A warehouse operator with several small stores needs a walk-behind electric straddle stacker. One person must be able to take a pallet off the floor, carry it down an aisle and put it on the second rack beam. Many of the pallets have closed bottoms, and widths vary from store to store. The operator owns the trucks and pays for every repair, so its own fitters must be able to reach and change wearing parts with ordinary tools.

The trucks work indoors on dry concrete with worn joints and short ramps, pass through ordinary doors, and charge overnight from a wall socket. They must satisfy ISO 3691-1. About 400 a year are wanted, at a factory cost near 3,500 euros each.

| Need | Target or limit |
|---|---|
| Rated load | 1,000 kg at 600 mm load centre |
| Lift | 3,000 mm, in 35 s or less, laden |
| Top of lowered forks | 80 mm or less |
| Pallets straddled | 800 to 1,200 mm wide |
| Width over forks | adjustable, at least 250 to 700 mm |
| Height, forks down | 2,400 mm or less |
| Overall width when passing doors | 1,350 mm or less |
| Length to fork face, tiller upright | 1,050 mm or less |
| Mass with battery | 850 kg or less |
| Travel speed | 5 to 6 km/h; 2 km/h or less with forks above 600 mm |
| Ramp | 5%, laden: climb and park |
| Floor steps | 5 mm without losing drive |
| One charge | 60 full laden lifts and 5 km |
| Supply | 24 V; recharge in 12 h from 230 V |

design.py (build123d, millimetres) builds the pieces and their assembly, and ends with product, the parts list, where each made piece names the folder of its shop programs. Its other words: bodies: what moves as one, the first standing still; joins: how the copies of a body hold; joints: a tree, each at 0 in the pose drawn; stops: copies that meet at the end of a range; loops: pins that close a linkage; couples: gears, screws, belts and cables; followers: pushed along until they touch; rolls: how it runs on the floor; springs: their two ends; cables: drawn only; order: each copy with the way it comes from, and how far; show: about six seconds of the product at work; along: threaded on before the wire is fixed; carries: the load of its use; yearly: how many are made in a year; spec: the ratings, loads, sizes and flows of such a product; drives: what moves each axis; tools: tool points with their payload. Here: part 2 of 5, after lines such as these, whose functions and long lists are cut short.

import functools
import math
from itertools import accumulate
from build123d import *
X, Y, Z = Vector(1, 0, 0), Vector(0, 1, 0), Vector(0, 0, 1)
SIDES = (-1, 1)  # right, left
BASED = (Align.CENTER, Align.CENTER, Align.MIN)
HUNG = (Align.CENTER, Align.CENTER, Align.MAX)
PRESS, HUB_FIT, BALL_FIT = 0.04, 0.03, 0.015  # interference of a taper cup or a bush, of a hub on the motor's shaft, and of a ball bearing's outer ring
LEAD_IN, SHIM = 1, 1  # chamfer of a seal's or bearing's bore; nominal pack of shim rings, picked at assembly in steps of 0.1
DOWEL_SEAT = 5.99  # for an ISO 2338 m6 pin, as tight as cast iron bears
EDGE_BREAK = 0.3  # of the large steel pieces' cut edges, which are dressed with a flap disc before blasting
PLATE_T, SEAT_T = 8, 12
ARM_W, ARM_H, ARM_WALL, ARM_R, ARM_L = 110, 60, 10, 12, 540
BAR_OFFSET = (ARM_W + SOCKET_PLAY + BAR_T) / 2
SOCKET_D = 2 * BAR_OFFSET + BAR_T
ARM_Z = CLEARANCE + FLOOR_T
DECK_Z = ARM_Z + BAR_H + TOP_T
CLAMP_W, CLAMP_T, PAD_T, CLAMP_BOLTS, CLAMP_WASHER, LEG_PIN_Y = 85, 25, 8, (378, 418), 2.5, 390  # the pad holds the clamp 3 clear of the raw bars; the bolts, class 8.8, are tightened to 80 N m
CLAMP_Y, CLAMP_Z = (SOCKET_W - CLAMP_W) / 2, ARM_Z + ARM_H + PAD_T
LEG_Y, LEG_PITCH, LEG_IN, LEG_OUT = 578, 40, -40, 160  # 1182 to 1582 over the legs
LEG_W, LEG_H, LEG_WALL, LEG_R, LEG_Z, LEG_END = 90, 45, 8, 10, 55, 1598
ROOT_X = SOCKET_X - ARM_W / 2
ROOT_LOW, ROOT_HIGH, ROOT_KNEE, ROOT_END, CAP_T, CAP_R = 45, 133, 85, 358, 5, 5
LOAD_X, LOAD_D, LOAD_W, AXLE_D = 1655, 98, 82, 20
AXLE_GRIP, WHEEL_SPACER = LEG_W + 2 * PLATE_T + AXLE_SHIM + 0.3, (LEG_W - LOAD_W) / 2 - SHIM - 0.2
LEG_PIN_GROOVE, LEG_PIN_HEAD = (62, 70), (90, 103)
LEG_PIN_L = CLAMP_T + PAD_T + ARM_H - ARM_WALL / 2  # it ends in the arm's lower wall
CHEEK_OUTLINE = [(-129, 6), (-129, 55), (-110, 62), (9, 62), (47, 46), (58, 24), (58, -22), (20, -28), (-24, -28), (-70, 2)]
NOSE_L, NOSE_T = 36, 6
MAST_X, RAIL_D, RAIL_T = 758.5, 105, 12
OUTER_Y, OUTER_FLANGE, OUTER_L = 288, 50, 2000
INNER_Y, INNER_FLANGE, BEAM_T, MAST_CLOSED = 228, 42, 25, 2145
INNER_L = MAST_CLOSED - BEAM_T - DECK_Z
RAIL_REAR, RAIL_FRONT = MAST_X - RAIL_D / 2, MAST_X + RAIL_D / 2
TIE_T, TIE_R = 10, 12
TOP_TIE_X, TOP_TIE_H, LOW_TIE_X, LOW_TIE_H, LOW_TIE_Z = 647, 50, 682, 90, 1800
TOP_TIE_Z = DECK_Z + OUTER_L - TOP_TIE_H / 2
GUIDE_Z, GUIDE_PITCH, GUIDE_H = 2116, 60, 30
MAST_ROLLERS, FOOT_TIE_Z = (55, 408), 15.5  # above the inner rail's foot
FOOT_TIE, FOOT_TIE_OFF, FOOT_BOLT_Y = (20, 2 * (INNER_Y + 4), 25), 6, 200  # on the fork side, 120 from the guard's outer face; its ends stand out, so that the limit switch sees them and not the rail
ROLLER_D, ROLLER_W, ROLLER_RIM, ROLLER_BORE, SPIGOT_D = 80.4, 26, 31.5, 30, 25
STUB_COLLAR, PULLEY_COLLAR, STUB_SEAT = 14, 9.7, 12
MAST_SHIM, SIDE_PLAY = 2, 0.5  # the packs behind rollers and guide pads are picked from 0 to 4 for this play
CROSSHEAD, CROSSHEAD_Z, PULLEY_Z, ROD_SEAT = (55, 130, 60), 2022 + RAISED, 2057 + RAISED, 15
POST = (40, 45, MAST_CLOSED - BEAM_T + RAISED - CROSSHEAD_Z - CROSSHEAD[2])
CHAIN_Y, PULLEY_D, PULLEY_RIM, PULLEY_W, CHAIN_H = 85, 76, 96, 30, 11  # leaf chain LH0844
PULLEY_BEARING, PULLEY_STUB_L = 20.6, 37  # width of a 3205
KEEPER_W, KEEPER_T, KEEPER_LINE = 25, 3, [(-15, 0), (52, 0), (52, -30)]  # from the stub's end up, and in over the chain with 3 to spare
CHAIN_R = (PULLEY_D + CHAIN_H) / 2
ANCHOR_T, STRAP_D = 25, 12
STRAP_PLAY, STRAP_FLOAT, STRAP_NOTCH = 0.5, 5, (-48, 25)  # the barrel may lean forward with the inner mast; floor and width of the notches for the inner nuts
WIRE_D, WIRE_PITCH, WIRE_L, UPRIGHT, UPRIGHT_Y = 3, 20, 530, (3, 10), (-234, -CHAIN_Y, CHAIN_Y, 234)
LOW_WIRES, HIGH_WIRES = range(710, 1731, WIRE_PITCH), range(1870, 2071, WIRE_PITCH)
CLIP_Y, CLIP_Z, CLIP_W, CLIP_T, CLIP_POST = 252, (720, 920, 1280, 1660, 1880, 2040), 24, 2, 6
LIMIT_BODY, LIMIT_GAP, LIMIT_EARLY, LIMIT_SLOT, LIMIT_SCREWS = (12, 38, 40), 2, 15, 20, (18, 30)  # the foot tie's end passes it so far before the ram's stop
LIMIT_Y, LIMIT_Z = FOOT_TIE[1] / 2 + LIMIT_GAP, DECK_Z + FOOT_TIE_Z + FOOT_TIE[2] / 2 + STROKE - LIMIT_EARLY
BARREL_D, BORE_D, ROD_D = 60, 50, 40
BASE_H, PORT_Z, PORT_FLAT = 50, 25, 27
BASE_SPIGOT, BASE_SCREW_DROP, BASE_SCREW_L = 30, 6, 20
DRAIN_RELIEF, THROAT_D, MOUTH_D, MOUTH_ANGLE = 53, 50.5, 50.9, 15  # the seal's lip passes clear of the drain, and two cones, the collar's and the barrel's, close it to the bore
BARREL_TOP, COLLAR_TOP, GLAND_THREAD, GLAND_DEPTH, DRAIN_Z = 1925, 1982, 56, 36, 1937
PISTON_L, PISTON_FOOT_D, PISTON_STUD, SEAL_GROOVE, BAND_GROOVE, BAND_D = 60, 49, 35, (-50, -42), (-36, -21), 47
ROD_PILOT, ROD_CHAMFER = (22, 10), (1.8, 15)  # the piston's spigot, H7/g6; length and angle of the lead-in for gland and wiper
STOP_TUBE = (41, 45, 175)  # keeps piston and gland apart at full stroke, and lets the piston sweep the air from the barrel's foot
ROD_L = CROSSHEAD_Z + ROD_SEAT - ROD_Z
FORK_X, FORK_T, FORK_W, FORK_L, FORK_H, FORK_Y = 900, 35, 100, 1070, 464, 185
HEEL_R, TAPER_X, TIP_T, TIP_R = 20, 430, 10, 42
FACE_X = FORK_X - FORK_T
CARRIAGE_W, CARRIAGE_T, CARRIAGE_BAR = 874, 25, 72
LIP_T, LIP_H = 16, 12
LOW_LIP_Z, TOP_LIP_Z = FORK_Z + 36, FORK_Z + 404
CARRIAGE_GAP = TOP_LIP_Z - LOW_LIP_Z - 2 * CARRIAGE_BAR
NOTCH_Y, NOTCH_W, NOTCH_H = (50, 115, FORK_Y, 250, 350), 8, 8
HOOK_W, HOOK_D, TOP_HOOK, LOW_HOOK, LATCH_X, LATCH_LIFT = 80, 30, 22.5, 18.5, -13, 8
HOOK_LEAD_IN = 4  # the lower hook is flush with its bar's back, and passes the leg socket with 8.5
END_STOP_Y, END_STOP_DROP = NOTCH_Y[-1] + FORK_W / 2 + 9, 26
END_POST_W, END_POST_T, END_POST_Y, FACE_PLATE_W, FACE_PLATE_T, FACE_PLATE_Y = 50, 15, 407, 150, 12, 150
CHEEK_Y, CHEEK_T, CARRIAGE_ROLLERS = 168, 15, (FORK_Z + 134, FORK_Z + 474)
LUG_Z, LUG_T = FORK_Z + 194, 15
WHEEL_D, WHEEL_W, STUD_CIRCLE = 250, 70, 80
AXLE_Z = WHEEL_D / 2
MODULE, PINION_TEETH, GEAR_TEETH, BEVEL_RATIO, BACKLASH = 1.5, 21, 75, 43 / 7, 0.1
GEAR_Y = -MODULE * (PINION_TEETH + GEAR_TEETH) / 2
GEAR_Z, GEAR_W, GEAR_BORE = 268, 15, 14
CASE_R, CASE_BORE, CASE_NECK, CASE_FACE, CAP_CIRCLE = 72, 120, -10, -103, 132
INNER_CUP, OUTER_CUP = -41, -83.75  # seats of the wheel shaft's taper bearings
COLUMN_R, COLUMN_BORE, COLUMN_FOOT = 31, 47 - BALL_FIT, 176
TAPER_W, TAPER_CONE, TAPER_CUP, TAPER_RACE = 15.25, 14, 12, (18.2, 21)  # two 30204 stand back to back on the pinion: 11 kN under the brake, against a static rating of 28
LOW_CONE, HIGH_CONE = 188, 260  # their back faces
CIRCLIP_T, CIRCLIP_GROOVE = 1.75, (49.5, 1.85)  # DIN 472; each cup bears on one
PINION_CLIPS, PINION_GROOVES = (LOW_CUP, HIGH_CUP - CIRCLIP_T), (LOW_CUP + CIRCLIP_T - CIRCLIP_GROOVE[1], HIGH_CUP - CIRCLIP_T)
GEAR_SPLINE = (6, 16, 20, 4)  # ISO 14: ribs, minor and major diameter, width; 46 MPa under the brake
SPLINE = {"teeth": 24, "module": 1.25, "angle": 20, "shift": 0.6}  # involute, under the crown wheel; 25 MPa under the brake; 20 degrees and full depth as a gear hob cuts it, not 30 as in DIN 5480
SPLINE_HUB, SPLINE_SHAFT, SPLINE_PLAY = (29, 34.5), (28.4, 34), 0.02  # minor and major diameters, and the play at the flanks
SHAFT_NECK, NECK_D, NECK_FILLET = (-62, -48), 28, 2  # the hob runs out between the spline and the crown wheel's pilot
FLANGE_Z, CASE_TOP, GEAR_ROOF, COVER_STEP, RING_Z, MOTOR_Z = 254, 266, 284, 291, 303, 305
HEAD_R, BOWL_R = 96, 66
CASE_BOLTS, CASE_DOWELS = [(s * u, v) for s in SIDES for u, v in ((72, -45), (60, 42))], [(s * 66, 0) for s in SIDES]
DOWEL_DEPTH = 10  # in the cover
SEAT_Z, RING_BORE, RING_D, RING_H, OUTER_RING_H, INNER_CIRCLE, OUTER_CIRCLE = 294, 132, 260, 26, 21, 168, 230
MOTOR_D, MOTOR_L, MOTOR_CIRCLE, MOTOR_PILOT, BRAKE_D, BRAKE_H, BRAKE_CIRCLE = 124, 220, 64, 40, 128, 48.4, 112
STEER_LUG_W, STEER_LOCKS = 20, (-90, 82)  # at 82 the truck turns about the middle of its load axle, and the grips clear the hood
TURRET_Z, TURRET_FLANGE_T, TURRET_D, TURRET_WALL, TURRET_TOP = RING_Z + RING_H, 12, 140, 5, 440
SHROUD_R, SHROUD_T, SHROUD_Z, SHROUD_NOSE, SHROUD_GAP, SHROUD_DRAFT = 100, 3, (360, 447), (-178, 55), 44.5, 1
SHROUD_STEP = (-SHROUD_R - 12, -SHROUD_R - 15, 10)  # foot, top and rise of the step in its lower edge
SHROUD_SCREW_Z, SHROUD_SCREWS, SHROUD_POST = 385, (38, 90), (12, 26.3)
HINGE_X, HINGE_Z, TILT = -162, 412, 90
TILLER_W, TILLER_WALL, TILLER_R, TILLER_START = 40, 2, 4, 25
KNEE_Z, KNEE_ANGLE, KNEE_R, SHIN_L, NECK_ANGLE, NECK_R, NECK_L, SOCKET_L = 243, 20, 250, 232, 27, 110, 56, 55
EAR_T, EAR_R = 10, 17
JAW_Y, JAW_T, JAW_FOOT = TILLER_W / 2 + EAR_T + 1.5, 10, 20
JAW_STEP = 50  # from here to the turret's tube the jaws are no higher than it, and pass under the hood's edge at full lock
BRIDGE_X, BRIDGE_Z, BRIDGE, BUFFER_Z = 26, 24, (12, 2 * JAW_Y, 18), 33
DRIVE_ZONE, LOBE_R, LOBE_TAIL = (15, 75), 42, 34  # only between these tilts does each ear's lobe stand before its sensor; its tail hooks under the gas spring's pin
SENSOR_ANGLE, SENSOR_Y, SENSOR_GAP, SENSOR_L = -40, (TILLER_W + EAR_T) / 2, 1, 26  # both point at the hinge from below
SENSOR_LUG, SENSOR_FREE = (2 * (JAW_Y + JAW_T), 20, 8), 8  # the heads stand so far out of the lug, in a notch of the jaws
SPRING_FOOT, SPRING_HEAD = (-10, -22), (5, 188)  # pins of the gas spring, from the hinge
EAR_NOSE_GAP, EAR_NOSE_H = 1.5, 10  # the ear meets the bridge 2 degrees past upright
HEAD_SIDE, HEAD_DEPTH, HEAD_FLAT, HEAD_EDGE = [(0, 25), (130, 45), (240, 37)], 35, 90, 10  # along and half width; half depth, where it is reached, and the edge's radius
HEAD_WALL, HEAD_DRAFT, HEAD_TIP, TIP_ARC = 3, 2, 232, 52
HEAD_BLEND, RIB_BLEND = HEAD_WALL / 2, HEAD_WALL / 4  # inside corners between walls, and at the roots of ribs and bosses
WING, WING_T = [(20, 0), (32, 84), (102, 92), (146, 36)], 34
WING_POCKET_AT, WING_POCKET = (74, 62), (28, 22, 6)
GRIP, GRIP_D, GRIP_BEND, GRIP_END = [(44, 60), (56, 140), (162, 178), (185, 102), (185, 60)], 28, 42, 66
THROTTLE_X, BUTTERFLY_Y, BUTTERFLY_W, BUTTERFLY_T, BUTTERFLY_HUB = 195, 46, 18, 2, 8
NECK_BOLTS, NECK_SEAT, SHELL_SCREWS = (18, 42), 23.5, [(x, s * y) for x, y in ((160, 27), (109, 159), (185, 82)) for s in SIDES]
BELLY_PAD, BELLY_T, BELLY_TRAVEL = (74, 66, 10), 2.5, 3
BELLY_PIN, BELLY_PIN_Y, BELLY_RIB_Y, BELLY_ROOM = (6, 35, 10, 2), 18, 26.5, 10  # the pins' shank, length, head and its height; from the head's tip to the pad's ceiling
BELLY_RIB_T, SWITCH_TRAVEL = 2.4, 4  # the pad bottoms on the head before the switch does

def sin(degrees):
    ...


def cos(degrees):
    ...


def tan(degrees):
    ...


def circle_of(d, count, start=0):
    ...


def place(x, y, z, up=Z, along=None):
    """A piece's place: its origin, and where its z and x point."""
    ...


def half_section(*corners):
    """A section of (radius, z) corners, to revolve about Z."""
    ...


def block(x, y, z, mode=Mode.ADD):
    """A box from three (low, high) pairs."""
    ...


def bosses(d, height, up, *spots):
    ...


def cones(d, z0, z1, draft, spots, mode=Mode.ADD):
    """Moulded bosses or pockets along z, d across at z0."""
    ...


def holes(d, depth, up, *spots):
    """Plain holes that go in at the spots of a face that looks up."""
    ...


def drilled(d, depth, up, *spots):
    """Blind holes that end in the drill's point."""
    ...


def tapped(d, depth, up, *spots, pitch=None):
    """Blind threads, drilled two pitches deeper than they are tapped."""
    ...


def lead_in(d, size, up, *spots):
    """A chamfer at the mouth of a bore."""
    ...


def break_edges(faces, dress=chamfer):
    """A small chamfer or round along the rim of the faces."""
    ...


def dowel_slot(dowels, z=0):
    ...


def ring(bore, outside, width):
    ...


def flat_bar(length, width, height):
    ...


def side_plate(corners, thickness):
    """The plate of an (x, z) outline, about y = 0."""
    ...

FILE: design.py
def make_leg_clamp():
    with BuildPart() as part:
        with BuildSketch():
            RectangleRounded(SOCKET_D, CLAMP_W, 3)
        extrude(amount=CLAMP_T)
        holes(13.5, CLAMP_T, Z, *[(s * BAR_OFFSET, y - CLAMP_Y, CLAMP_T) for s in SIDES for y in CLAMP_BOLTS])
        holes(16.5, CLAMP_T, Z, (0, LEG_PIN_Y - CLAMP_Y, CLAMP_T))
    return part.part


def make_clamp_pad():  # bears on the arm, so that the clamp stands clear of the bars
    with BuildPart() as part:
        Box(ARM_W - 2 * ARM_R, CLAMP_W - 16, PAD_T, align=BASED)
        holes(17, PAD_T, Z, (0, LEG_PIN_Y - CLAMP_Y, PAD_T))
    return part.part


def make_leg_pin():
    (low, high), (head, top) = LEG_PIN_GROOVE, LEG_PIN_HEAD
    with BuildPart() as part:
        revolve(half_section((0, -LEG_PIN_L), (6, -LEG_PIN_L), (8, 2 - LEG_PIN_L), (8, 0), (16, 0), (16, low), (13, low), (13, high), (16, high), (16, head - 4), (24, head), (24, top - 2), (22, top), (0, top)), Axis.Z)
    return part.part


def box_tube(width, height, wall, corner):
    with BuildSketch() as section:
        RectangleRounded(width, height, corner)
        RectangleRounded(width - 2 * wall, height - 2 * wall, corner - wall, mode=Mode.SUBTRACT)
    return section.sketch


def make_leg_arm():  # from its outer end inward
    first = LEG_Y + LEG_W / 2 - LEG_PIN_Y
    with BuildPart() as part:
        extrude(box_tube(ARM_W, ARM_H, ARM_WALL, ARM_R), ARM_L)
        holes(16.5, ARM_H, Y, *[(0, ARM_H / 2, first + out) for out in range(LEG_IN, LEG_OUT + 1, LEG_PITCH)])
    return part.part


def make_leg_bar():
    with BuildPart() as part:
        extrude(box_tube(LEG_W, LEG_H, LEG_WALL, LEG_R), LEG_END - ROOT_X - ARM_W)
    return part.part


ROOT_TOP = [(0, ROOT_HIGH), (ROOT_KNEE, ROOT_HIGH), (ROOT_END, LEG_Z + LEG_H)]


def root_plate():
    side_plate([(0, ROOT_LOW), (ROOT_END / 2, ROOT_LOW), (ROOT_END, LEG_Z - 3), *ROOT_TOP[:0:-1], (CAP_T, ROOT_HIGH), (0, ROOT_HIGH - CAP_T)], PLATE_T)


def make_outer_root():
    with BuildPart() as part:
        root_plate()
        break_edges(part.faces().filter_by(Plane.XZ))
    return part.part


def make_inner_root():
    with BuildPart() as part:
        root_plate()
        block((0, ARM_W), (-PLATE_T, PLATE_T), (0, ARM_Z + ARM_H), Mode.SUBTRACT)
        break_edges(part.faces().filter_by(Plane.XZ))
    return part.part


def bent_strip(corners, thickness, radius):
    """The section of a strip that lies left of a line of corners, bent to an inside radius; it only turns right."""
    with BuildSketch() as section:
        with BuildLine():
            inside = FilletPolyline(*corners, radius=radius)
            offset(inside, thickness, side=Side.LEFT)
        make_face()
    return section.sketch


def make_root_cap():
    with BuildPart() as part:
        extrude(Plane.XZ * bent_strip([(0, ROOT_LOW), *ROOT_TOP], CAP_T, CAP_R), LEG_W / 2 + PLATE_T, both=True)
        break_edges(part.faces().filter_by(Plane.XZ))
    return part.part


def make_wheel_cheek():  # about the axle
    with BuildPart() as part:
        with BuildSketch(Plane.XZ) as outline:
            Polygon(*CHEEK_OUTLINE[::-1], align=None)
            fillet(outline.vertices(), 6)
        extrude(amount=PLATE_T / 2, both=True)
        holes(AXLE_D + 0.2, PLATE_T, Y, (0, PLATE_T / 2, 0))
    return part.part


def make_leg_nose():
    return flat_bar(NOSE_L, LEG_W, NOSE_T)


def make_load_axle():
    r, end = AXLE_D / 2 - 0.01, AXLE_GRIP
    with BuildPart() as part:
        revolve(half_section((0, -2.5), (12, -2.5), (13, -1.5), (13, 0), (r, 0), (r, end), (9.5, end), (9.5, end + 1.3), (r, end + 1.3), (r, end + 2.8), (r - 0.7, end + 3.5), (0, end + 3.5)), Axis.Z)
    return part.part


def make_wheel_spacer():
    return ring(AXLE_D + 0.3, 27, WHEEL_SPACER)


# ======== Mast


def channel(flange):
    """A rail's section: its back on y = 0, its flanges toward +y."""
    with BuildSketch() as section:
        Rectangle(RAIL_D, flange, align=(Align.CENTER, Align.MIN))
        with Locations((0, RAIL_T)):
            Rectangle(RAIL_D - 2 * RAIL_T, flange, align=(Align.CENTER, Align.MIN), mode=Mode.SUBTRACT)
    return section.sketch


def outer_rail(rear):
    """rear: the side of x on which the guard is screwed."""
    with BuildPart() as part:
        extrude(channel(OUTER_FLANGE), OUTER_L)
        holes(6, RAIL_T, rear * X, *[(rear * RAIL_D / 2, OUTER_Y - CLIP_Y, z - DECK_Z) for z in CLIP_Z])
        holes(9, RAIL_T, -Y, *[(s * GUIDE_PITCH / 2, 0, GUIDE_Z - DECK_Z) for s in SIDES])
    return part.part


def make_right_rail():
    return outer_rail(-1)


def make_left_rail():
    with BuildPart() as part:
        add(outer_rail(1))
        holes(4, RAIL_T, -X, *[(-RAIL_D / 2, OUTER_Y - LIMIT_Y - dy, LIMIT_Z - DECK_Z) for dy in LIMIT_SCREWS])  # for the limit switch
    return part.part


def tie_line(rear):
    return [(RAIL_FRONT, -OUTER_Y), (rear + TIE_T, -OUTER_Y), (rear + TIE_T, OUTER_Y), (RAIL_FRONT, OUTER_Y)]


def make_top_tie():
    with BuildPart() as part:
        extrude(bent_strip(tie_line(TOP_TIE_X), TIE_T, TIE_R), TOP_TIE_H / 2, both=True)
        break_edges(part.faces().filter_by(Plane.XY))
        holes(9, 2 * (OUTER_Y + TIE_T), Y, *[(MAST_X + s * GUIDE_PITCH / 2, OUTER_Y + TIE_T, GUIDE_Z - TOP_TIE_Z) for s in SIDES])
    return part.part


STRAP_R = (BARREL_D + STRAP_D) / 2 + STRAP_PLAY


def make_lower_tie():
    with BuildPart() as part:
        extrude(bent_strip(tie_line(LOW_TIE_X), TIE_T, TIE_R), LOW_TIE_H / 2, both=True)
        break_edges(part.faces().filter_by(Plane.XY))
        holes(13, TIE_T, -X, *[(LOW_TIE_X, s * STRAP_R, 0) for s in SIDES])
    return part.part


GUIDE_L, GUIDE_T = RAIL_D - 2 * RAIL_T - 5, OUTER_Y - RAIL_T - MAST_SHIM - INNER_Y - SIDE_PLAY


def make_guide_pad():  # steadies the inner mast sideways
    with BuildPart() as part:
        Box(GUIDE_L, GUIDE_H, GUIDE_T, align=HUNG)
        tapped(8, 24, Z, *[(s * GUIDE_PITCH / 2, 0, 0) for s in SIDES])
    return part.part


def make_guide_shim():
    with BuildPart() as part:
        Box(GUIDE_L, GUIDE_H, MAST_SHIM, align=HUNG)
        holes(9, MAST_SHIM, Z, *[(s * GUIDE_PITCH / 2, 0, 0) for s in SIDES])
    return part.part


def make_anchor_block():  # welded to the lower tie; about the cylinder's axis: its saddle, and the fixed ends of the chains
    rear, (floor, width) = LOW_TIE_X + TIE_T - MAST_X, STRAP_NOTCH
    with BuildPart() as part:
        block((rear, -20), (-CHAIN_Y - 20, CHAIN_Y + 20), (-ANCHOR_T / 2, ANCHOR_T / 2))
        Hole(BARREL_D / 2 + STRAP_PLAY)
        for s in SIDES:
            block((floor, 0), (s * (STRAP_R - width / 2), s * (STRAP_R + width)), (-ANCHOR_T, ANCHOR_T), Mode.SUBTRACT)
        block((-26, 0), (-STRAP_R, STRAP_R), (-ANCHOR_T, ANCHOR_T), Mode.SUBTRACT)
        holes(13, ANCHOR_T, Z, *[(-CHAIN_R, s * CHAIN_Y, ANCHOR_T / 2) for s in SIDES])
        holes(13, -rear, -X, *[(rear, s * STRAP_R, 0) for s in SIDES])
    return part.part


STRAP_L, STRAP_THREAD = MAST_X + STRAP_FLOAT - LOW_TIE_X + 17, 65


def make_cylinder_strap():  # locked between two pairs of nuts, so that it holds the barrel without squeezing it
    with BuildPart() as part:
        with BuildLine():
            leg = Line((-STRAP_L, -STRAP_R), (0, -STRAP_R))
            bow = JernArc(leg @ 1, X, STRAP_R, 180)
            Line(bow @ 1, (-STRAP_L, STRAP_R))
        with BuildSketch(Plane(leg @ 0, z_dir=X)):
            Circle(STRAP_D / 2)
        sweep()
    return part.part


def rod(d, length):
    with BuildPart() as part:
        Cylinder(d / 2, length, align=BASED)
    return part.part


def upright_length(wires):
    return wires[-1] - wires[0] + WIRE_PITCH / 2


def make_guard_wire():
    return rod(WIRE_D, WIRE_L)


def make_long_upright():
    return flat_bar(*UPRIGHT, upright_length(LOW_WIRES))


def make_short_upright():
    return flat_bar(*UPRIGHT, upright_length(HIGH_WIRES))


def make_guard_post():  # the wires lie on its flange, the clip on its neck
    top = CLIP_POST + WIRE_D
    with BuildPart() as part:
        revolve(half_section((3.3, 0), (12.5, 0), (12.5, CLIP_POST), (7.5, CLIP_POST), (7.5, top), (3.3, top)), Axis.Z)
    return part.part


def make_guard_clip():
    with BuildPart() as part:
        with BuildSketch():
            RectangleRounded(CLIP_W, CLIP_W, 2)
            Circle(3.3, mode=Mode.SUBTRACT)
        extrude(amount=CLIP_T)
    return part.part


def make_inner_rail():
    with BuildPart() as part:
        extrude(channel(INNER_FLANGE), INNER_L)
        holes(SPIGOT_D, RAIL_T, -Y, *[(0, 0, z) for z in MAST_ROLLERS])
        for s in SIDES:  # for the foot tie; in both flanges, as the rail serves either side
            holes(10, RAIL_T, s * X, (s * RAIL_D / 2, INNER_Y - FOOT_BOLT_Y, FOOT_TIE_Z))
    return part.part


def make_top_beam():
    with BuildPart() as part:
        with BuildSketch():
            RectangleRounded(RAIL_D, 2 * INNER_Y, 4)
        extrude(amount=BEAM_T)
        break_edges(part.faces().filter_by(Plane.XY))
    return part.part


def make_foot_tie():  # bolted to the rails' front flanges once the carriage is in
    depth, length, height = FOOT_TIE
    with BuildPart() as part:
        Box(*FOOT_TIE, align=(Align.MIN, Align.CENTER, Align.CENTER))
        block((0, FOOT_TIE_OFF), (30 - FOOT_BOLT_Y, FOOT_BOLT_Y - 30), (-height, height), Mode.SUBTRACT)
        for s in SIDES:
            block((depth / 2, depth), (s * FOOT_BOLT_Y - 10, s * FOOT_BOLT_Y + 10), (-height, height), Mode.SUBTRACT)
        break_edges(part.faces().filter_by(Plane.XY))
        holes(11, depth / 2, -X, *[(0, s * FOOT_BOLT_Y, 0) for s in SIDES])
    return part.part


def make_crosshead():
    depth, width, height = CROSSHEAD
    with BuildPart() as part:
        Box(depth, width, height, align=BASED)
        holes(ROD_D + 0.2, ROD_SEAT, -Z, (0, 0, 0))
        for s in SIDES:
            holes(SPIGOT_D, STUB_SEAT, s * Y, (0, s * width / 2, PULLEY_Z - CROSSHEAD_Z))
        holes(8, depth / 2, X, (depth / 2, 0, ROD_SEAT / 2))  # set screw on the rod
    return part.part


def make_crosshead_post():
    return flat_bar(*POST)


def stub_foot(collar_d, collar):
    """A stub's section from its spigot, which is welded in, to its collar."""
    spigot = SPIGOT_D / 2 - 0.05
    return (0, -9), (spigot - 1, -9), (spigot, -8), (spigot, 0), (collar_d / 2, 0), (collar_d / 2, collar)


def make_roller_stub():  # the roller is pressed on against its shims, and the channel's web keeps it there
    r, end = (ROLLER_BORE + HUB_FIT) / 2, STUB_COLLAR + ROLLER_W
    with BuildPart() as part:
        revolve(half_section(*stub_foot(42, STUB_COLLAR), (r, STUB_COLLAR), (r, end - LEAD_IN), (r - LEAD_IN, end), (0, end)), Axis.Z)
    return part.part


def make_pulley_stub():  # for a 3205 bearing, behind a circlip to DIN 471
    r, groove, seat, end = 25 / 2, 23.9 / 2, PULLEY_COLLAR + PULLEY_BEARING, PULLEY_STUB_L
    with BuildPart() as part:
        revolve(half_section(*stub_foot(32, PULLEY_COLLAR), (r, PULLEY_COLLAR), (r, seat), (groove, seat), (groove, seat + 1.3), (r, seat + 1.3), (r, end - 0.7), (r - 0.7, end), (0, end)), Axis.Z)
        tapped(8, 16, Z, (0, 0, end))
    return part.part


def make_chain_keeper():  # about its screw; a slack chain can't leave the pulley
    with BuildPart() as part:
        extrude(Plane.XZ * bent_strip(KEEPER_LINE, KEEPER_T, KEEPER_T), KEEPER_W / 2, both=True)
        holes(8.5, KEEPER_T, Z, (0, 0, KEEPER_T))
    return part.part


def make_chain_pulley():  # about its middle; the bore seats a 3205 bearing, behind a circlip to DIN 472
    half, tread, rim, seat, end = PULLEY_W / 2, PULLEY_D / 2, PULLEY_RIM / 2, (52 - BALL_FIT) / 2, PULLEY_BEARING / 2
    with BuildPart() as part:
        revolve(half_section((23, -half), (rim, -half), (rim, 3 - half), (tread, 3 - half), (tread, half - 3), (rim, half - 3), (rim, half),
                             (seat + 0.5, half), (seat, half - 0.5), (seat, end + 2.15), (27.5, end + 2.15), (27.5, end), (seat, end), (seat, -end), (23, -end)), Axis.Z)
    return part.part


# ======== Lift cylinder: single-acting, with the rod side drained to the tank


def make_cylinder_base():
    r, plug, spigot = BARREL_D / 2, BORE_D / 2 - 0.1, BASE_SPIGOT / 2
    with BuildPart() as part:
        revolve(half_section((0, -12), (spigot - 1, -12), (spigot, -11), (spigot, 0), (r, 0), (r, BASE_H), (plug, BASE_H), (plug, BASE_H + 7), (plug - 1, BASE_H + 8), (0, BASE_H + 8)), Axis.Z)
        block((-r, -PORT_FLAT), (-r, r), (PORT_Z - 13, PORT_Z + 13), Mode.SUBTRACT)
        drilled(8, BASE_H + 12 - PORT_Z, Z, (0, 0, BASE_H + 8))
        drilled(12.5, PORT_FLAT, -X, (-PORT_FLAT, 0, PORT_Z))
        holes(14, 15, -X, (-PORT_FLAT, 0, PORT_Z))  # port M14 x 1.5
    return part.part


BARREL_L, MOUTH_L = BARREL_TOP - DECK_Z - BASE_H, (MOUTH_D - BORE_D) / 2 / tan(MOUTH_ANGLE)


def make_barrel():  # honed tube
    bore, outside = BORE_D / 2, BARREL_D / 2
    with BuildPart() as part:
        revolve(half_section((bore, 0), (outside, 0), (outside, BARREL_L), (MOUTH_D / 2, BARREL_L), (bore, BARREL_L - MOUTH_L)), Axis.Z)
    return part.part


RELIEF_END = DRAIN_Z - COLLAR_TOP - 6
COLLAR_RELIEF = [(THROAT_D / 2, -GLAND_DEPTH), (DRAIN_RELIEF / 2, -GLAND_DEPTH - 3), (DRAIN_RELIEF / 2, RELIEF_END), (THROAT_D / 2, RELIEF_END - (DRAIN_RELIEF - THROAT_D) / 2 / tan(MOUTH_ANGLE))]


def make_barrel_collar():  # from its top face down
    foot, sleeve, thread, throat = BARREL_TOP - COLLAR_TOP, BARREL_D / 2 + 0.1, GLAND_THREAD / 2, THROAT_D / 2
    with BuildPart() as part:
        revolve(half_section((sleeve, foot - 6), (33, foot - 6), (33, -32), (36, -29), (36, 0), (thread, 0), (thread, -23), (26.2, -23), (throat, -26),
                             *COLLAR_RELIEF, (throat, foot), (sleeve, foot)), Axis.Z)
        holes(10, 12, Y, (0, 33, DRAIN_Z - COLLAR_TOP))  # drain, M10 x 1
    return part.part


def make_gland():  # guides the rod; the thread is M56 x 1.5
    bore, thread, depth = ROD_D / 2 + 0.05, GLAND_THREAD / 2, -GLAND_DEPTH
    with BuildPart() as part:
        revolve(half_section((bore, depth), (24.5, depth), (25.2, depth + 1.5), (25.2, -32), (23.25, -32), (23.25, -28.6), (25.2, -28.6), (25.2, -18), (thread - 1, -18), (thread, -17), (thread, -4),
                             (thread - 1.2, -4), (thread - 1.2, 0), (36, 0), (36, 9), (35, 10), (25, 10), (25, 3), (bore, 3)), Axis.Z)
        drilled(5, 4, Z, *[(s * 30, 0, 10) for s in SIDES])  # for a pin spanner
    return part.part


def make_piston():  # from the rod's end down; its spigot centres it and the rod's ground face squares it; grooves for the seal and the guide band
    r, land, foot, spigot, pilot = BORE_D / 2 - 0.15, PISTON_FOOT_D / 2, -PISTON_L, ROD_PILOT[0] / 2 - 0.01, ROD_PILOT[1]
    grooves = [corner for d, below, (low, high) in ((40, land, SEAL_GROOVE), (BAND_D, r, BAND_GROOVE)) for corner in ((below, low), (d / 2, low), (d / 2, high), (r, high))]
    with BuildPart() as part:
        revolve(half_section((0, foot), (land - 1, foot), (land, foot + 1), *grooves, (r, 0), (spigot, 0), (spigot, pilot - 0.5), (spigot - 0.5, pilot),
                             (8.2, pilot), (8.2, pilot + 5), (10, pilot + 5), (10, PISTON_STUD - 2), (8, PISTON_STUD), (0, PISTON_STUD)), Axis.Z)
        drilled(6, 6, -Z, *[(s * 13, 0, foot) for s in SIDES])
    return part.part


def make_stop_tube():
    return ring(*STOP_TUBE)


ROD_BORE, ROD_THREAD = ROD_PILOT[1] + 2, PISTON_STUD + 5


def make_piston_rod():  # hard-chromed bar; its ends, the piston's pilot and the lead-in are ground true to it
    r, (length, angle) = ROD_D / 2, ROD_CHAMFER
    with BuildPart() as part:
        revolve(half_section((0, 0), (r, 0), (r, ROD_L - length), (r - length * tan(angle), ROD_L), (0, ROD_L)), Axis.Z)
        tapped(20, ROD_THREAD, -Z, (0, 0, 0))
        drilled(ROD_PILOT[0], ROD_BORE, -Z, (0, 0, 0))
        lead_in(ROD_PILOT[0], LEAD_IN / 2, -Z, (0, 0, 0))
    return part.part


# ======== Carriage and forks; x = 0 on the carriage's face


def carriage_bar():
    """Its lip stands up to z = 0."""
    block((-CARRIAGE_T, 0), (-CARRIAGE_W / 2, CARRIAGE_W / 2), (-CARRIAGE_BAR, 0))
    chamfer(edges().group_by(Axis.Z)[0], EDGE_BREAK)
    block((-CARRIAGE_T, -LIP_T), (-CARRIAGE_W / 2, CARRIAGE_W / 2), (-LIP_H, 0), Mode.SUBTRACT)


def make_upper_bar():
    tooth = NOTCH_Y[0] - HOOK_W / 2
    with BuildPart() as part:
        carriage_bar()
        block((-LIP_T, 0), (-tooth, tooth), (0, NOTCH_H))  # stops the forks in the middle
        for y in NOTCH_Y:
            for s in SIDES:
                block((-LIP_T, 0), (s * y - NOTCH_W / 2, s * y + NOTCH_W / 2), (-NOTCH_H, 0), Mode.SUBTRACT)
        holes(13, CARRIAGE_T, X, *[(0, s * END_STOP_Y, -END_STOP_DROP) for s in SIDES])
    return part.part


def make_lower_bar():
    with BuildPart() as part:
        carriage_bar()
    return part.part


def make_end_post():
    return flat_bar(END_POST_T, END_POST_W, CARRIAGE_GAP)


def make_face_plate():
    return flat_bar(FACE_PLATE_T, FACE_PLATE_W, CARRIAGE_GAP)


FACE_PLATE_X = FACE_X - 3 - FACE_PLATE_T / 2


def make_carriage_cheek():  # x = 0 on the rollers' line
    low, high = CARRIAGE_ROLLERS
    bar, plate, rear = FACE_X - CARRIAGE_T - MAST_X, FACE_PLATE_X - FACE_PLATE_T / 2 - MAST_X, -37
    z0, z1, z2 = LOW_LIP_Z + CARRIAGE_BAR + 1, TOP_LIP_Z - CARRIAGE_BAR - 1, TOP_LIP_Z - LIP_H - 4
    with BuildPart() as part:
        side_plate([(rear, low - 40), (bar - 6, low - 40), (bar, low - 50), (bar, z0), (plate, z0), (plate, z1), (bar, z1), (bar, z2), (bar - 10, z2), (bar - 10, high + 31), (rear, high + 31)], CHEEK_T)
        holes(SPIGOT_D, CHEEK_T, Y, *[(0, CHEEK_T / 2, z) for z in CARRIAGE_ROLLERS])
    return part.part


def make_chain_lug():  # about the anchor's hole
    with BuildPart() as part:
        block((-18, FACE_PLATE_X - FACE_PLATE_T / 2 - MAST_X - CHAIN_R), (-22, CHEEK_Y - CHEEK_T - CHAIN_Y), (-LUG_T / 2, LUG_T / 2))
        Hole(6.5)
    return part.part


def make_fork():
    with BuildPart() as part:
        extrude(Plane.XZ * bent_strip([(FORK_L, 0), (0, 0), (0, FORK_H)], FORK_T, HEEL_R), FORK_W / 2, both=True)
        with BuildSketch(Plane.XZ):
            Polygon((TAPER_X, -FORK_T), (FORK_L, -FORK_T), (FORK_L, -TIP_T), align=None)
        extrude(amount=FORK_W, both=True, mode=Mode.SUBTRACT)
        with BuildSketch():
            with Locations((FORK_L, 0)):
                RectangleRounded(2 * FORK_L, FORK_W, TIP_R, align=(Align.MAX, Align.CENTER))
        extrude(amount=FORK_H, both=True, mode=Mode.INTERSECT)
        break_edges(part.faces().filter_by(lambda face: abs(face.normal_at().Y) > 0.1 or face.center().X > FORK_L - TIP_R))
    return part.part


def hook(depth, height):
    """It lies on the lip at z = 0, and its finger reaches down behind it."""
    block((-depth, 0), (-HOOK_W / 2, HOOK_W / 2), (0.5 - LIP_H, height))
    block((-LIP_T - 0.5, 0), (-HOOK_W / 2, HOOK_W / 2), (-LIP_H, 0), Mode.SUBTRACT)


def make_upper_hook():
    with BuildPart() as part:
        hook(HOOK_D, TOP_HOOK)
        holes(12, TOP_HOOK + LIP_H, Z, (LATCH_X, 0, TOP_HOOK))  # latch, M12 x 1.5
    return part.part


def make_lower_hook():
    with BuildPart() as part:
        hook(CARRIAGE_T, LOW_HOOK)
        chamfer(part.edges().group_by(Axis.Z)[-1].sort_by(Axis.X)[0], HOOK_LEAD_IN)
    return part.part


# ======== Drive: a greased spur stage over a spiral bevel stage in oil, about the steering axis on the floor

AXLE = place(0, 0, AXLE_Z, Y, X)  # its z is the drive's y

def egg(big, small):
    """The outline round the motor's axis and the bevel pinion's."""
    s = (big - small) / -GEAR_Y
    c = math.sqrt(1 - s * s)
    with BuildSketch() as outline:
        with BuildLine():
            wide = ThreePointArc((big * c, -big * s), (0, big), (-big * c, -big * s))
            narrow = ThreePointArc((-small * c, GEAR_Y - small * s), (0, GEAR_Y - small), (small * c, GEAR_Y - small * s))
            Line(wide @ 1, narrow @ 0)
            Line(narrow @ 1, wide @ 0)
        make_face()
    return outline.sketch


def case_casting():
    """The outside of the gear case; it parts on x = 0."""
    with BuildPart() as drum:
        revolve(half_section((0, CASE_NECK), (45, CASE_NECK), (46, -34), (49, -37.5), (CASE_R - 3, -38.5), (CASE_R, -41.5), (CASE_R, CASE_FACE), (0, CASE_FACE)), Axis.Z)
    with BuildPart() as part:
        with BuildSketch(Plane.XZ):
            Polygon((-100, CASE_TOP), (-100, FLANGE_Z + 2.5), (0, FLANGE_Z), (100, FLANGE_Z + 2.5), (100, CASE_TOP), align=None)
        extrude(amount=200, both=True)
        extrude(egg(HEAD_R, BOWL_R), CASE_TOP, mode=Mode.INTERSECT)
        add(AXLE * drum.part)
        bosses(2 * COLUMN_R - 1, FLANGE_Z + 5 - AXLE_Z, Z, (0, GEAR_Y, AXLE_Z))
        with BuildSketch(Plane.XY.offset(AXLE_Z + 30)):  # ribs
            with Locations((0, GEAR_Y)):
                Polygon((-62, -4), (0, -7), (62, -4), (62, 4), (0, 7), (-62, 4), align=None)
        extrude(amount=FLANGE_Z - AXLE_Z - 25)
    return part.part


def case_room():
    with BuildPart() as room:
        revolve(half_section((0, -46), (CASE_BORE / 2 - 7, -47), (CASE_BORE / 2 - 2, -52), (CASE_BORE / 2 - 2, CASE_FACE), (0, CASE_FACE)), Axis.Z)
    return AXLE * room.part


CAP_SCREWS = circle_of(CAP_CIRCLE, 6)


def make_gear_case():
    with BuildPart() as part:
        add(case_casting())
        add(case_room(), mode=Mode.SUBTRACT)
        holes(CASE_BORE, 6, -Y, (0, CASE_FACE, AXLE_Z))
        holes(72 - PRESS, CASE_NECK - INNER_CUP, Y, (0, CASE_NECK, AXLE_Z))  # 30207 and its seal
        holes(62, 45, Y, (0, CASE_NECK, AXLE_Z))
        holes(COLUMN_BORE, CASE_TOP - COLUMN_FOOT, Z, (0, GEAR_Y, CASE_TOP))  # two 30204 and the seal between them
        holes(*CIRCLIP_GROOVE, -Z, *[(0, GEAR_Y, z) for z in PINION_GROOVES])
        lead_in(CASE_BORE, LEAD_IN, -Y, (0, CASE_FACE, AXLE_Z))
        lead_in(72 - PRESS, LEAD_IN, Y, (0, CASE_NECK, AXLE_Z))
        lead_in(COLUMN_BORE, LEAD_IN, Z, (0, GEAR_Y, CASE_TOP))
        tapped(6, 12, -Y, *[(x, CASE_FACE, AXLE_Z + z) for x, z in CAP_SCREWS])
        holes(8, 14, Z, *[(x, y, CASE_TOP) for x, y in CASE_BOLTS])
        holes(DOWEL_SEAT, 14, Z, *[(x, y, CASE_TOP) for x, y in CASE_DOWELS])
    return part.part


RING_BOLTS, MOTOR_BOLTS = circle_of(INNER_CIRCLE, 6), circle_of(MOTOR_CIRCLE, 4, 45)
GEAR_POCKET, CASE_BOLT_Z, MOTOR_BOLT_Z, NUT_ROOM, RING_THREAD = (42, 60), 280, 292, (30, 15), 14


def make_gear_cover():  # carries the motor and hangs in the steering ring
    with BuildPart() as part:
        extrude(egg(HEAD_R, BOWL_R).moved(Pos(0, 0, CASE_TOP)), COVER_STEP - CASE_TOP)
        bosses(2 * HEAD_R - 2, RING_Z - COVER_STEP, Z, (0, 0, COVER_STEP))
        bosses(RING_BORE - 0.2, MOTOR_Z - RING_Z, Z, (0, 0, RING_Z))
        extrude(egg(*GEAR_POCKET), GEAR_ROOF, mode=Mode.SUBTRACT)
        holes(*NUT_ROOM, -Z, (0, GEAR_Y, GEAR_ROOF))
        holes(MOTOR_PILOT, MOTOR_Z - GEAR_ROOF, Z, (0, 0, MOTOR_Z))
        holes(6.6, MOTOR_Z - GEAR_ROOF, Z, *[(x, y, MOTOR_Z) for x, y in MOTOR_BOLTS])
        holes(11, MOTOR_BOLT_Z - GEAR_ROOF, -Z, *[(x, y, GEAR_ROOF) for x, y in MOTOR_BOLTS])
        holes(9, RING_Z - CASE_TOP, Z, *[(x, y, RING_Z) for x, y in CASE_BOLTS])
        holes(14, RING_Z - CASE_BOLT_Z, Z, *[(x, y, RING_Z) for x, y in CASE_BOLTS])
        drilled(6, DOWEL_DEPTH, -Z, (*CASE_DOWELS[0], CASE_TOP))
        extrude(dowel_slot(CASE_DOWELS, CASE_TOP), DOWEL_DEPTH, mode=Mode.SUBTRACT)
        tapped(8, RING_THREAD, Z, *[(x, y, RING_Z) for x, y in RING_BOLTS])
    return part.part


CAP_FLANGE, CAP_END, CAP_PILOT, CAP_GROOVE = CASE_FACE - 10, CASE_FACE - 19, CASE_FACE + 5.5, (117.7, CASE_FACE + 1.5, CASE_FACE + 3.5)
OIL_PLUGS = [(0, s * 46) for s in SIDES]  # to fill, and to drain


def make_bearing_cap():  # along the axle; seats a 30205
    pilot, seat, (root, near, far) = CASE_BORE / 2 - 0.03, (52 - PRESS) / 2, CAP_GROOVE
    with BuildPart() as part:
        revolve(half_section((26.5, CAP_END), (32, CAP_END), (32, CAP_FLANGE), (CASE_R, CAP_FLANGE), (CASE_R, CASE_FACE), (pilot, CASE_FACE),
                             (pilot, near), (root / 2, near), (root / 2, far), (pilot, far), (pilot, CAP_PILOT - 0.7), (pilot - 0.7, CAP_PILOT), (32, CAP_PILOT),
                             (32, OUTER_CUP + 3.75), (23, OUTER_CUP + 3.75), (23, OUTER_CUP), (seat, OUTER_CUP), (seat, CAP_END + 0.5)), Axis.Z)
        holes(6.6, 10, -Z, *[(x, y, CAP_FLANGE) for x, y in CAP_SCREWS])
        holes(10, CAP_PILOT - CAP_FLANGE, -Z, *[(x, y, CAP_FLANGE) for x, y in OIL_PLUGS])  # M10 x 1
    return part.part


HUB_FACE, CONE_SEAT, CROWN_SEAT, SHAFT_END = 4, INNER_CUP + 18.25, INNER_CUP + 1.25, OUTER_CUP - 16.25
# Packs of shims set the crown wheel's backlash, the pinion's depth and the play of each pair of taper bearings; each shaft ends short of what it clamps.
CROWN_HUB, SHAFT_TIP = (CROWN_SEAT - SHIM, SHAFT_END + 15 + SHIM), SHAFT_END + 1.5
STUDS, STUD_COLLAR = circle_of(STUD_CIRCLE, 5, 90), (15, 10)


def make_wheel_shaft():  # along the axle; the crown wheel is centred beside the inner cone and drives through the spline
    end, step, (spline, pilot), tip, neck = SHAFT_TIP, CROWN_HUB[1] + 1, SHAFT_NECK, SPLINE_SHAFT[1] / 2, NECK_D / 2
    with BuildPart() as part:
        with BuildSketch(Plane.XZ) as section:
            Polygon((0, end), (11.5, end), (12.5, end + 1), (12.5, step), (tip - 1, step), (tip, step + 1), (tip, spline), (neck, spline), (neck, pilot), (16.7, pilot), (17.5, pilot + 1), (17.5, CONE_SEAT),
                    (21.5, CONE_SEAT), (22.5, CONE_SEAT + 2), (22.5, HUB_FACE - 12), (54, HUB_FACE - 12), (54, HUB_FACE), (24.95, HUB_FACE), (24.95, HUB_FACE + 9), (24, HUB_FACE + 10), (0, HUB_FACE + 10), align=None)
            fillet(section.vertices().filter_by_position(Axis.X, neck - 0.1, neck + 0.1), NECK_FILLET)
        revolve(axis=Axis.Z)
        with BuildSketch(Plane.XY.offset(step)):
            Circle(tip + 1)
            add(involute_teeth(**SPLINE, backlash=SPLINE_PLAY, between=(SPLINE_SHAFT[0], 2 * tip + 0.2)), mode=Mode.SUBTRACT)
        extrude(amount=spline - step + NECK_FILLET, mode=Mode.SUBTRACT)
        holes(12, 12, Z, *[(x, y, HUB_FACE) for x, y in STUDS])
        tapped(10, 22, -Z, (0, 0, end))
    return part.part


def make_shaft_retainer():
    return ring(10.5, 34, 5)


SPACER_BORE, SPACER_D, SPACER_L = 20.04, 28, HIGH_CONE - LOW_CONE - 2 * TAPER_CONE - SHIM


def make_bearing_spacer():  # between the pinion's cones; on it runs the seal that parts the spur stage's grease from the oil
    bore, r = SPACER_BORE / 2, SPACER_D / 2
    with BuildPart() as part:
        revolve(half_section((bore, 0), (r - 0.8, 0), (r, 2), (r, SPACER_L), (bore, SPACER_L)), Axis.Z)
    return part.part


def involute_teeth(teeth, module=MODULE, angle=20, shift=0, backlash=BACKLASH, between=None):
    """A spur gear, or a spline between two diameters, with a tooth on +x."""
    pitch = module * teeth / 2
    base, (root, tip) = pitch * cos(angle), [d / 2 for d in between] if between else (pitch - 1.25 * module, pitch + module)
    involute = lambda r: math.sqrt(max(r * r / base**2 - 1, 0)) - math.acos(min(base / r, 1))
    half = lambda r: (module * (math.pi / 2 + 2 * shift * tan(angle)) - backlash) / (2 * pitch) + involute(pitch) - involute(r)
    at = lambda r, angle: (r * math.cos(angle), r * math.sin(angle))
    radii = (root, pitch, tip)
    edges = []
    for k in range(teeth):
        mid, step = 2 * math.pi * k / teeth, 2 * math.pi / teeth
        edges += [Edge.make_three_point_arc(*[at(r, mid - half(r)) for r in radii]), Edge.make_line(at(tip, mid - half(tip)), at(tip, mid + half(tip))),
                  Edge.make_three_point_arc(*[at(r, mid + half(r)) for r in radii[::-1]]), Edge.make_line(at(root, mid + half(root)), at(root, mid + step - half(root)))]
    return Face(Wire(edges))


KEYWAY = (5, GEAR_BORE / 2 + 2.3)  # DIN 6885, 5 x 5
GEAR_HUB = GEAR_Z - HIGH_CONE


def ribbed_spline(play=0):
    ribs, minor, major, width = GEAR_SPLINE
    with BuildSketch() as section:
        Circle((minor - play) / 2)
        with PolarLocations(0, ribs):
            Rectangle(major / 2, width - play, align=(Align.MIN, Align.CENTER))
        if play:
            Circle(major / 2 - 0.05, mode=Mode.INTERSECT)
    return section.sketch


def make_motor_pinion():
    with BuildPart() as part:
        extrude(involute_teeth(PINION_TEETH), GEAR_W)
        Hole(GEAR_BORE / 2)
        block((0, KEYWAY[1]), (-KEYWAY[0] / 2, KEYWAY[0] / 2), (0, GEAR_W), Mode.SUBTRACT)
        lead_in(GEAR_BORE, LEAD_IN / 2, Z, (0, 0, GEAR_W))
    return part.part


def make_spur_gear():
    with BuildPart() as part:
        extrude(involute_teeth(GEAR_TEETH), GEAR_W)
        bosses(30, GEAR_HUB, -Z, (0, 0, 0))
        extrude(ribbed_spline(), GEAR_W, both=True, mode=Mode.SUBTRACT)
        lead_in(GEAR_SPLINE[1], LEAD_IN / 2, -Z, (0, 0, -GEAR_HUB))
    return part.part


# ======== Turret, about the steering axis on the floor


# The heads of two screws in the fixed ring.
STEER_STOPS = [(OUTER_CIRCLE / 2 * cos(lock) - off * sin(lock), OUTER_CIRCLE / 2 * sin(lock) + off * cos(lock)) for s, lock in zip(SIDES, STEER_LOCKS) for off in [s * (STEER_LUG_W + 13) / 2]]


def make_turret_flange():  # its lug meets the steering stops
    with BuildPart() as part:
        with BuildSketch():
            Circle(HEAD_R)
            Rectangle(OUTER_CIRCLE / 2 + 7, STEER_LUG_W, align=(Align.MIN, Align.CENTER))
            Circle(TURRET_D / 2 - TURRET_WALL, mode=Mode.SUBTRACT)
        extrude(amount=TURRET_FLANGE_T)
        holes(9, TURRET_FLANGE_T, Z, *[(x, y, TURRET_FLANGE_T) for x, y in RING_BOLTS])
    return part.part


TUBE_Z = TURRET_Z + TURRET_FLANGE_T


def make_turret_tube():
    return ring(TURRET_D - 2 * TURRET_WALL, TURRET_D, TURRET_TOP - TUBE_Z)


def make_shroud_post():
    d, length = SHROUD_POST
    with BuildPart() as part:
        Cylinder(d / 2, length, align=BASED)
        tapped(5, 12, Z, (0, 0, length))
    return part.part


def on_sensor_line(r, above=0):
    """An (x, z) corner so far from the hinge along the sensors' axis, and so far above it."""
    return r * cos(SENSOR_ANGLE) - above * sin(SENSOR_ANGLE), r * sin(SENSOR_ANGLE) + above * cos(SENSOR_ANGLE)


def make_hinge_jaw():  # about the tiller's hinge; its foot stands on the turret's flange, and the sensors' lug lies on the slope of its notch
    tube, low, top = -math.sqrt((TURRET_D / 2) ** 2 - JAW_Y**2) - HINGE_X, SHROUD_Z[0] + 5 - HINGE_Z, BRIDGE_Z + BRIDGE[2]
    above = SENSOR_LUG[1] / 2
    notch = [on_sensor_line(r, above) for r in (LOBE_R - SENSOR_FREE, (low - above * cos(SENSOR_ANGLE)) / sin(SENSOR_ANGLE))]
    with BuildPart() as part:
        with BuildSketch(Plane.XZ) as outline:
            Polygon((-24, -36), (14, -36), *notch, (tube - JAW_FOOT, low), (tube - JAW_FOOT, TUBE_Z - HINGE_Z), (tube, TUBE_Z - HINGE_Z), (tube, TURRET_TOP - HINGE_Z),
                    (JAW_STEP, TURRET_TOP - HINGE_Z), (BRIDGE_X + BRIDGE[0], top), (-24, top), align=None)
            fillet(outline.vertices().sort_by_distance(notch[0])[0], 4)
            fillet(outline.vertices().group_by(Axis.X)[0], 12)
        extrude(amount=JAW_T / 2, both=True)
        holes(14, JAW_T, Y, (0, JAW_T / 2, 0))  # for a 12 x 14 bush
        for s in SIDES:
            lead_in(14, LEAD_IN / 2, s * Y, (0, s * JAW_T / 2, 0))
        holes(8.3, JAW_T, Y, (SPRING_FOOT[0], JAW_T / 2, SPRING_FOOT[1]))
    return part.part


def make_hinge_bridge():  # stops the tiller both ways
    with BuildPart() as part:
        Box(*BRIDGE, align=(Align.MIN, Align.CENTER, Align.MIN))
        holes(4, BRIDGE[0], -X, (0, 0, BUFFER_Z - BRIDGE_Z))
    return part.part


def make_sensor_lug():  # spans both jaws
    with BuildPart() as part:
        Box(*SENSOR_LUG, align=BASED)
        holes(8, SENSOR_LUG[2], -Z, *[(s * SENSOR_Y, 0, 0) for s in SIDES])  # M8 x 1
    return part.part


def shroud_plan(inset):
    with BuildSketch() as plan:
        Circle(SHROUD_R - inset)
        Rectangle(-SHROUD_NOSE[0] - inset, 2 * (SHROUD_NOSE[1] - inset), align=(Align.MAX, Align.CENTER))
        fillet(plan.vertices().group_by(Axis.X)[1], 110 + inset)
        fillet(plan.vertices().group_by(Axis.X)[0], 10 - inset)
    return plan.sketch


def shroud_side(inset=0):
    """The plane on which the shroud is open toward the hinge."""
    return Plane((0, SHROUD_GAP - inset, SHROUD_Z[0]), X, (0, cos(SHROUD_DRAFT), -sin(SHROUD_DRAFT)))


def shroud_foot(reach):
    """All that lies under the shroud's lower edge, which steps up toward the nose."""
    low, (foot, top, rise) = SHROUD_Z[0], SHROUD_STEP
    with BuildSketch(Plane.XZ) as below:
        Polygon((-reach, 0), (reach, 0), (reach, low), (foot, low), (top, low + rise), (-reach, low + rise), align=None)
    return below.sketch


def shroud_body(inset):
    low, high = SHROUD_Z
    with BuildPart() as part:
        extrude(shroud_plan(inset).moved(Pos(0, 0, low)), high - low - inset, taper=SHROUD_DRAFT)
        fillet(part.edges().group_by(Axis.Z)[-1], 6 - inset)
        split(bisect_by=shroud_side(inset))
    return part.part


SHROUD_SEAT_R = SHROUD_R - (SHROUD_SCREW_Z - SHROUD_Z[0]) * tan(SHROUD_DRAFT)


def shroud_seats(side):
    """Where its screws bear."""
    return [place(*(way * SHROUD_SEAT_R + Z * SHROUD_SCREW_Z), way, Z) for a in SHROUD_SCREWS for way in [Vector(cos(a), side * sin(a))]]


def shroud_blank():
    high = SHROUD_Z[1]
    with BuildPart() as part:
        add(shroud_body(0))
        add(shroud_body(SHROUD_T), mode=Mode.SUBTRACT)
        holes(TURRET_D + 10, high, Z, (0, 0, high))
        extrude(shroud_foot(2 * SHROUD_R), SHROUD_R, both=True, mode=Mode.SUBTRACT)
    return part.part


def make_left_shroud():
    with BuildPart() as part:
        add(shroud_blank())
        with Locations(*shroud_seats(1)):
            Cylinder(2.75, 10, mode=Mode.SUBTRACT)
    return part.part


def make_right_shroud():
    with BuildPart() as part:
        add(mirror(make_left_shroud(), Plane.XZ, mode=Mode.PRIVATE))
    return part.part


# ======== Tiller, about its hinge

KNEE = Vector(0, 0, KNEE_Z)
NECK = KNEE + Vector(sin(KNEE_ANGLE), 0, cos(KNEE_ANGLE)) * SHIN_L
HEAD_WAY, HEAD_UP = Vector(-sin(NECK_ANGLE), 0, cos(NECK_ANGLE)), Vector(cos(NECK_ANGLE), 0, sin(NECK_ANGLE))
HEAD_FOOT = NECK + HEAD_WAY * NECK_L
ROD_SLOT = (70, 10)


def make_tiller_arm():
    with BuildPart() as part:
        with BuildLine():
            shank = Line((0, 0, TILLER_START), KNEE - Z * KNEE_R * tan(KNEE_ANGLE / 2))
            way = (NECK - KNEE).normalized()
            knee = TangentArc(shank @ 1, KNEE + way * KNEE_R * tan(KNEE_ANGLE / 2), tangent=Z)
            shin = Line(knee @ 1, NECK - way * NECK_R * tan((KNEE_ANGLE + NECK_ANGLE) / 2))
            neck = TangentArc(shin @ 1, NECK + HEAD_WAY * NECK_R * tan((KNEE_ANGLE + NECK_ANGLE) / 2), tangent=way)
            Line(neck @ 1, HEAD_FOOT + HEAD_WAY * SOCKET_L)
        sweep(box_tube(TILLER_W, TILLER_W, TILLER_WALL, TILLER_R).moved(Pos(0, 0, TILLER_START)))
        holes(8.2, TILLER_W, Y, (SPRING_HEAD[0], TILLER_W / 2, SPRING_HEAD[1]))
        holes(6.6, TILLER_W, HEAD_UP, *[HEAD_FOOT + HEAD_WAY * s + HEAD_UP * TILLER_W / 2 for s in NECK_BOLTS])
        with BuildSketch(Plane((-TILLER_W / 2, 0, TILLER_START), Z, X)):  # the gas spring's rod swings out here
            SlotOverall(2 * ROD_SLOT[0], ROD_SLOT[1])
        extrude(amount=TILLER_WALL, mode=Mode.SUBTRACT)
    return part.part


def make_tiller_ear():  # the front of its lobe meets the bridge with the tiller flat, its nose when the buffer is squeezed
    tail = [(r * cos(SENSOR_ANGLE - DRIVE_ZONE[1]), r * sin(SENSOR_ANGLE - DRIVE_ZONE[1])) for r in (LOBE_TAIL, 2 * LOBE_R)]
    past_pin = (SPRING_FOOT[0] + 7, SPRING_FOOT[1] - 7)
    with BuildPart() as part:
        with BuildSketch(Plane.XZ):
            Polygon((past_pin[0], 0), past_pin, *tail, (BRIDGE_Z, -2 * LOBE_R), (BRIDGE_Z, -14), (EAR_R, 0), align=None)
            Circle(LOBE_R, mode=Mode.INTERSECT)
            Circle(EAR_R)
            Rectangle(2 * EAR_R, 55, align=(Align.CENTER, Align.MIN))
            with Locations((0, BRIDGE_Z + BRIDGE[2])):
                Rectangle(BRIDGE_X - EAR_NOSE_GAP, EAR_NOSE_H, align=(Align.MIN, Align.MAX))
        extrude(amount=EAR_T / 2, both=True)
        holes(10, EAR_T, Y, (0, EAR_T / 2, 0))
    return part.part


# ======== Tiller head: two moulded shells; x along it, z out from their parting


def head_trunk(inset):
    neck, corner = HEAD_SIDE[0][1], HEAD_TIP - TIP_ARC + math.sqrt(TIP_ARC**2 - HEAD_DEPTH**2)
    with BuildPart() as part:
        with BuildSketch():
            with BuildLine():
                left, right = (ThreePointArc(*[(x, s * y) for x, y in HEAD_SIDE]) for s in SIDES)
                Line(left @ 0, right @ 0)
                Line(left @ 1, right @ 1)
            make_face()
            if inset:
                offset(amount=-inset)
        extrude(amount=HEAD_DEPTH + 1, taper=HEAD_DRAFT)
        with BuildSketch(Plane.XZ) as profile:
            with BuildLine():
                for s in SIDES:
                    Line((HEAD_FLAT, s * HEAD_DEPTH), (corner, s * HEAD_DEPTH))
                    TangentArc((HEAD_FLAT, s * HEAD_DEPTH), (-5, s * (neck - 1)), tangent=-X)
                Line((-5, 1 - neck), (-5, neck - 1))
                ThreePointArc((corner, -HEAD_DEPTH), (HEAD_TIP, 0), (corner, HEAD_DEPTH))
            make_face()
            fillet(profile.vertices().group_by(Axis.X)[-1], 16)
            if inset:
                offset(amount=-inset)
        extrude(amount=100, both=True, mode=Mode.INTERSECT)
        sides = [edge for face in part.faces() if abs(face.normal_at().Y) > 0.9 for edge in face.edges()]
        fillet([edge for edge in sides if edge.center().Z > 1 and edge.center().X > 10], HEAD_EDGE - inset)
    return part.part


def blend_roots(part, radius):
    """Rounds the edges along which the last feature met a shell, but for those on its parting."""
    fillet([edge for edge in part.edges(Select.NEW) if edge.center().Z > 1], radius)


@functools.cache
def head_body(inset):
    """Trunk, wings and grips of one shell, so much under its skin."""
    with BuildPart() as wings:
        with BuildSketch() as outline:
            Polygon(*[(x, -y) for x, y in WING[1:]], *WING[::-1], align=None)
            fillet(outline.vertices(), 16)
            if inset:
                offset(amount=-inset)
        extrude(amount=WING_T / 2 - inset, taper=HEAD_DRAFT)
        fillet(wings.edges().group_by(Axis.Z)[-1], 9 - inset)
    with BuildPart() as grip:
        with BuildLine():
            line = FilletPolyline(*GRIP, radius=GRIP_BEND)
        with BuildSketch(Plane(line @ 0, -Z, line % 0)):
            Circle(GRIP_D / 2 - inset)
        sweep()
        split(bisect_by=Plane.XY)
        split(bisect_by=Plane((0, GRIP_END + inset, 0), X, (0, cos(HEAD_DRAFT), -sin(HEAD_DRAFT))))
    with BuildPart() as part:
        add(head_trunk(inset))
        add(wings.part)
        blend_roots(part, HEAD_BLEND + inset)
        add([grip.part, mirror(grip.part, Plane.XZ, mode=Mode.PRIVATE)])
        blend_roots(part, HEAD_BLEND)
        if inset:
            ends = [part.faces().sort_by(Axis.X)[0], *[part.faces().sort_by_distance((GRIP[-1][0], s * (GRIP_END + inset), inset))[0] for s in SIDES]]
            fillet([edge for face in ends for edge in face.edges() if edge.center().Z > 1], HEAD_BLEND)
    return part.part


NECK_SPOTS = [(x, 0) for x in NECK_BOLTS]
THROTTLE_SCREWS = [(THROTTLE_X - 22, s * 5) for s in SIDES]
# The heads of the belly pad's pins travel between two ribs; the front rib and the tip's wall guide the shanks, 25 apart.
BELLY_PIN_X = HEAD_TIP + BELLY_ROOM - BELLY_PIN[1]
BELLY_RIBS = (BELLY_PIN_X, BELLY_PIN_X - BELLY_PIN[3] - BELLY_TRAVEL - 0.1 - BELLY_RIB_T)


def wing_pockets(grow=0):
    length, width, depth = WING_POCKET
    with BuildPart() as part:
        with BuildSketch(Plane.XY.offset(WING_T / 2 - depth - grow)):
            with Locations(*[(WING_POCKET_AT[0], s * WING_POCKET_AT[1]) for s in SIDES]):
                RectangleRounded(length + 2 * grow, width + 2 * grow, 3 + grow)
        extrude(amount=depth + grow + 1, taper=-HEAD_DRAFT)
        fillet(part.edges().group_by(Axis.Z)[0], HEAD_BLEND + grow)
    return part.part


def head_room(*sets, pockets=False):
    """The hollow of a shell, round bosses (outside, hole, foot, spots) that are cored down to the wall."""
    with BuildPart() as room:
        add(head_body(HEAD_WALL))
        cones(17, TILLER_W / 2, HEAD_DEPTH, 1, NECK_SPOTS, Mode.SUBTRACT)
        blend_roots(room, RIB_BLEND)
        with BuildSketch():
            with Locations(*[(x, s * (BELLY_PIN_Y + 8.5)) for x in BELLY_RIBS for s in SIDES]):
                Rectangle(BELLY_RIB_T, 30, align=(Align.MIN, Align.CENTER))
        extrude(amount=HEAD_DEPTH, taper=-0.55, mode=Mode.SUBTRACT)
        blend_roots(room, RIB_BLEND)
        if pockets:
            add(wing_pockets(HEAD_WALL), mode=Mode.SUBTRACT)
            blend_roots(room, HEAD_BLEND)
        for outside, hole, foot, spots in sets:
            with BuildPart(mode=Mode.SUBTRACT):
                cones(outside, foot, HEAD_DEPTH, 0.6, spots)
                if hole:
                    cones(hole, foot, HEAD_DEPTH, -0.55, spots, Mode.SUBTRACT)
            fillet([edge for edge in room.edges(Select.NEW) if edge.center().Z > foot + 1 and edge.length > math.pi * outside], RIB_BLEND)
    return room.part


def wing_key(side):
    """The seat of a lift key, on the parting in a wing's upper edge."""
    outer, inner = (Vector(x, side * y) for x, y in WING[2:])
    way = (inner - outer).normalized()
    return Plane(outer + way * 30, way, way.cross(Z) * -side)
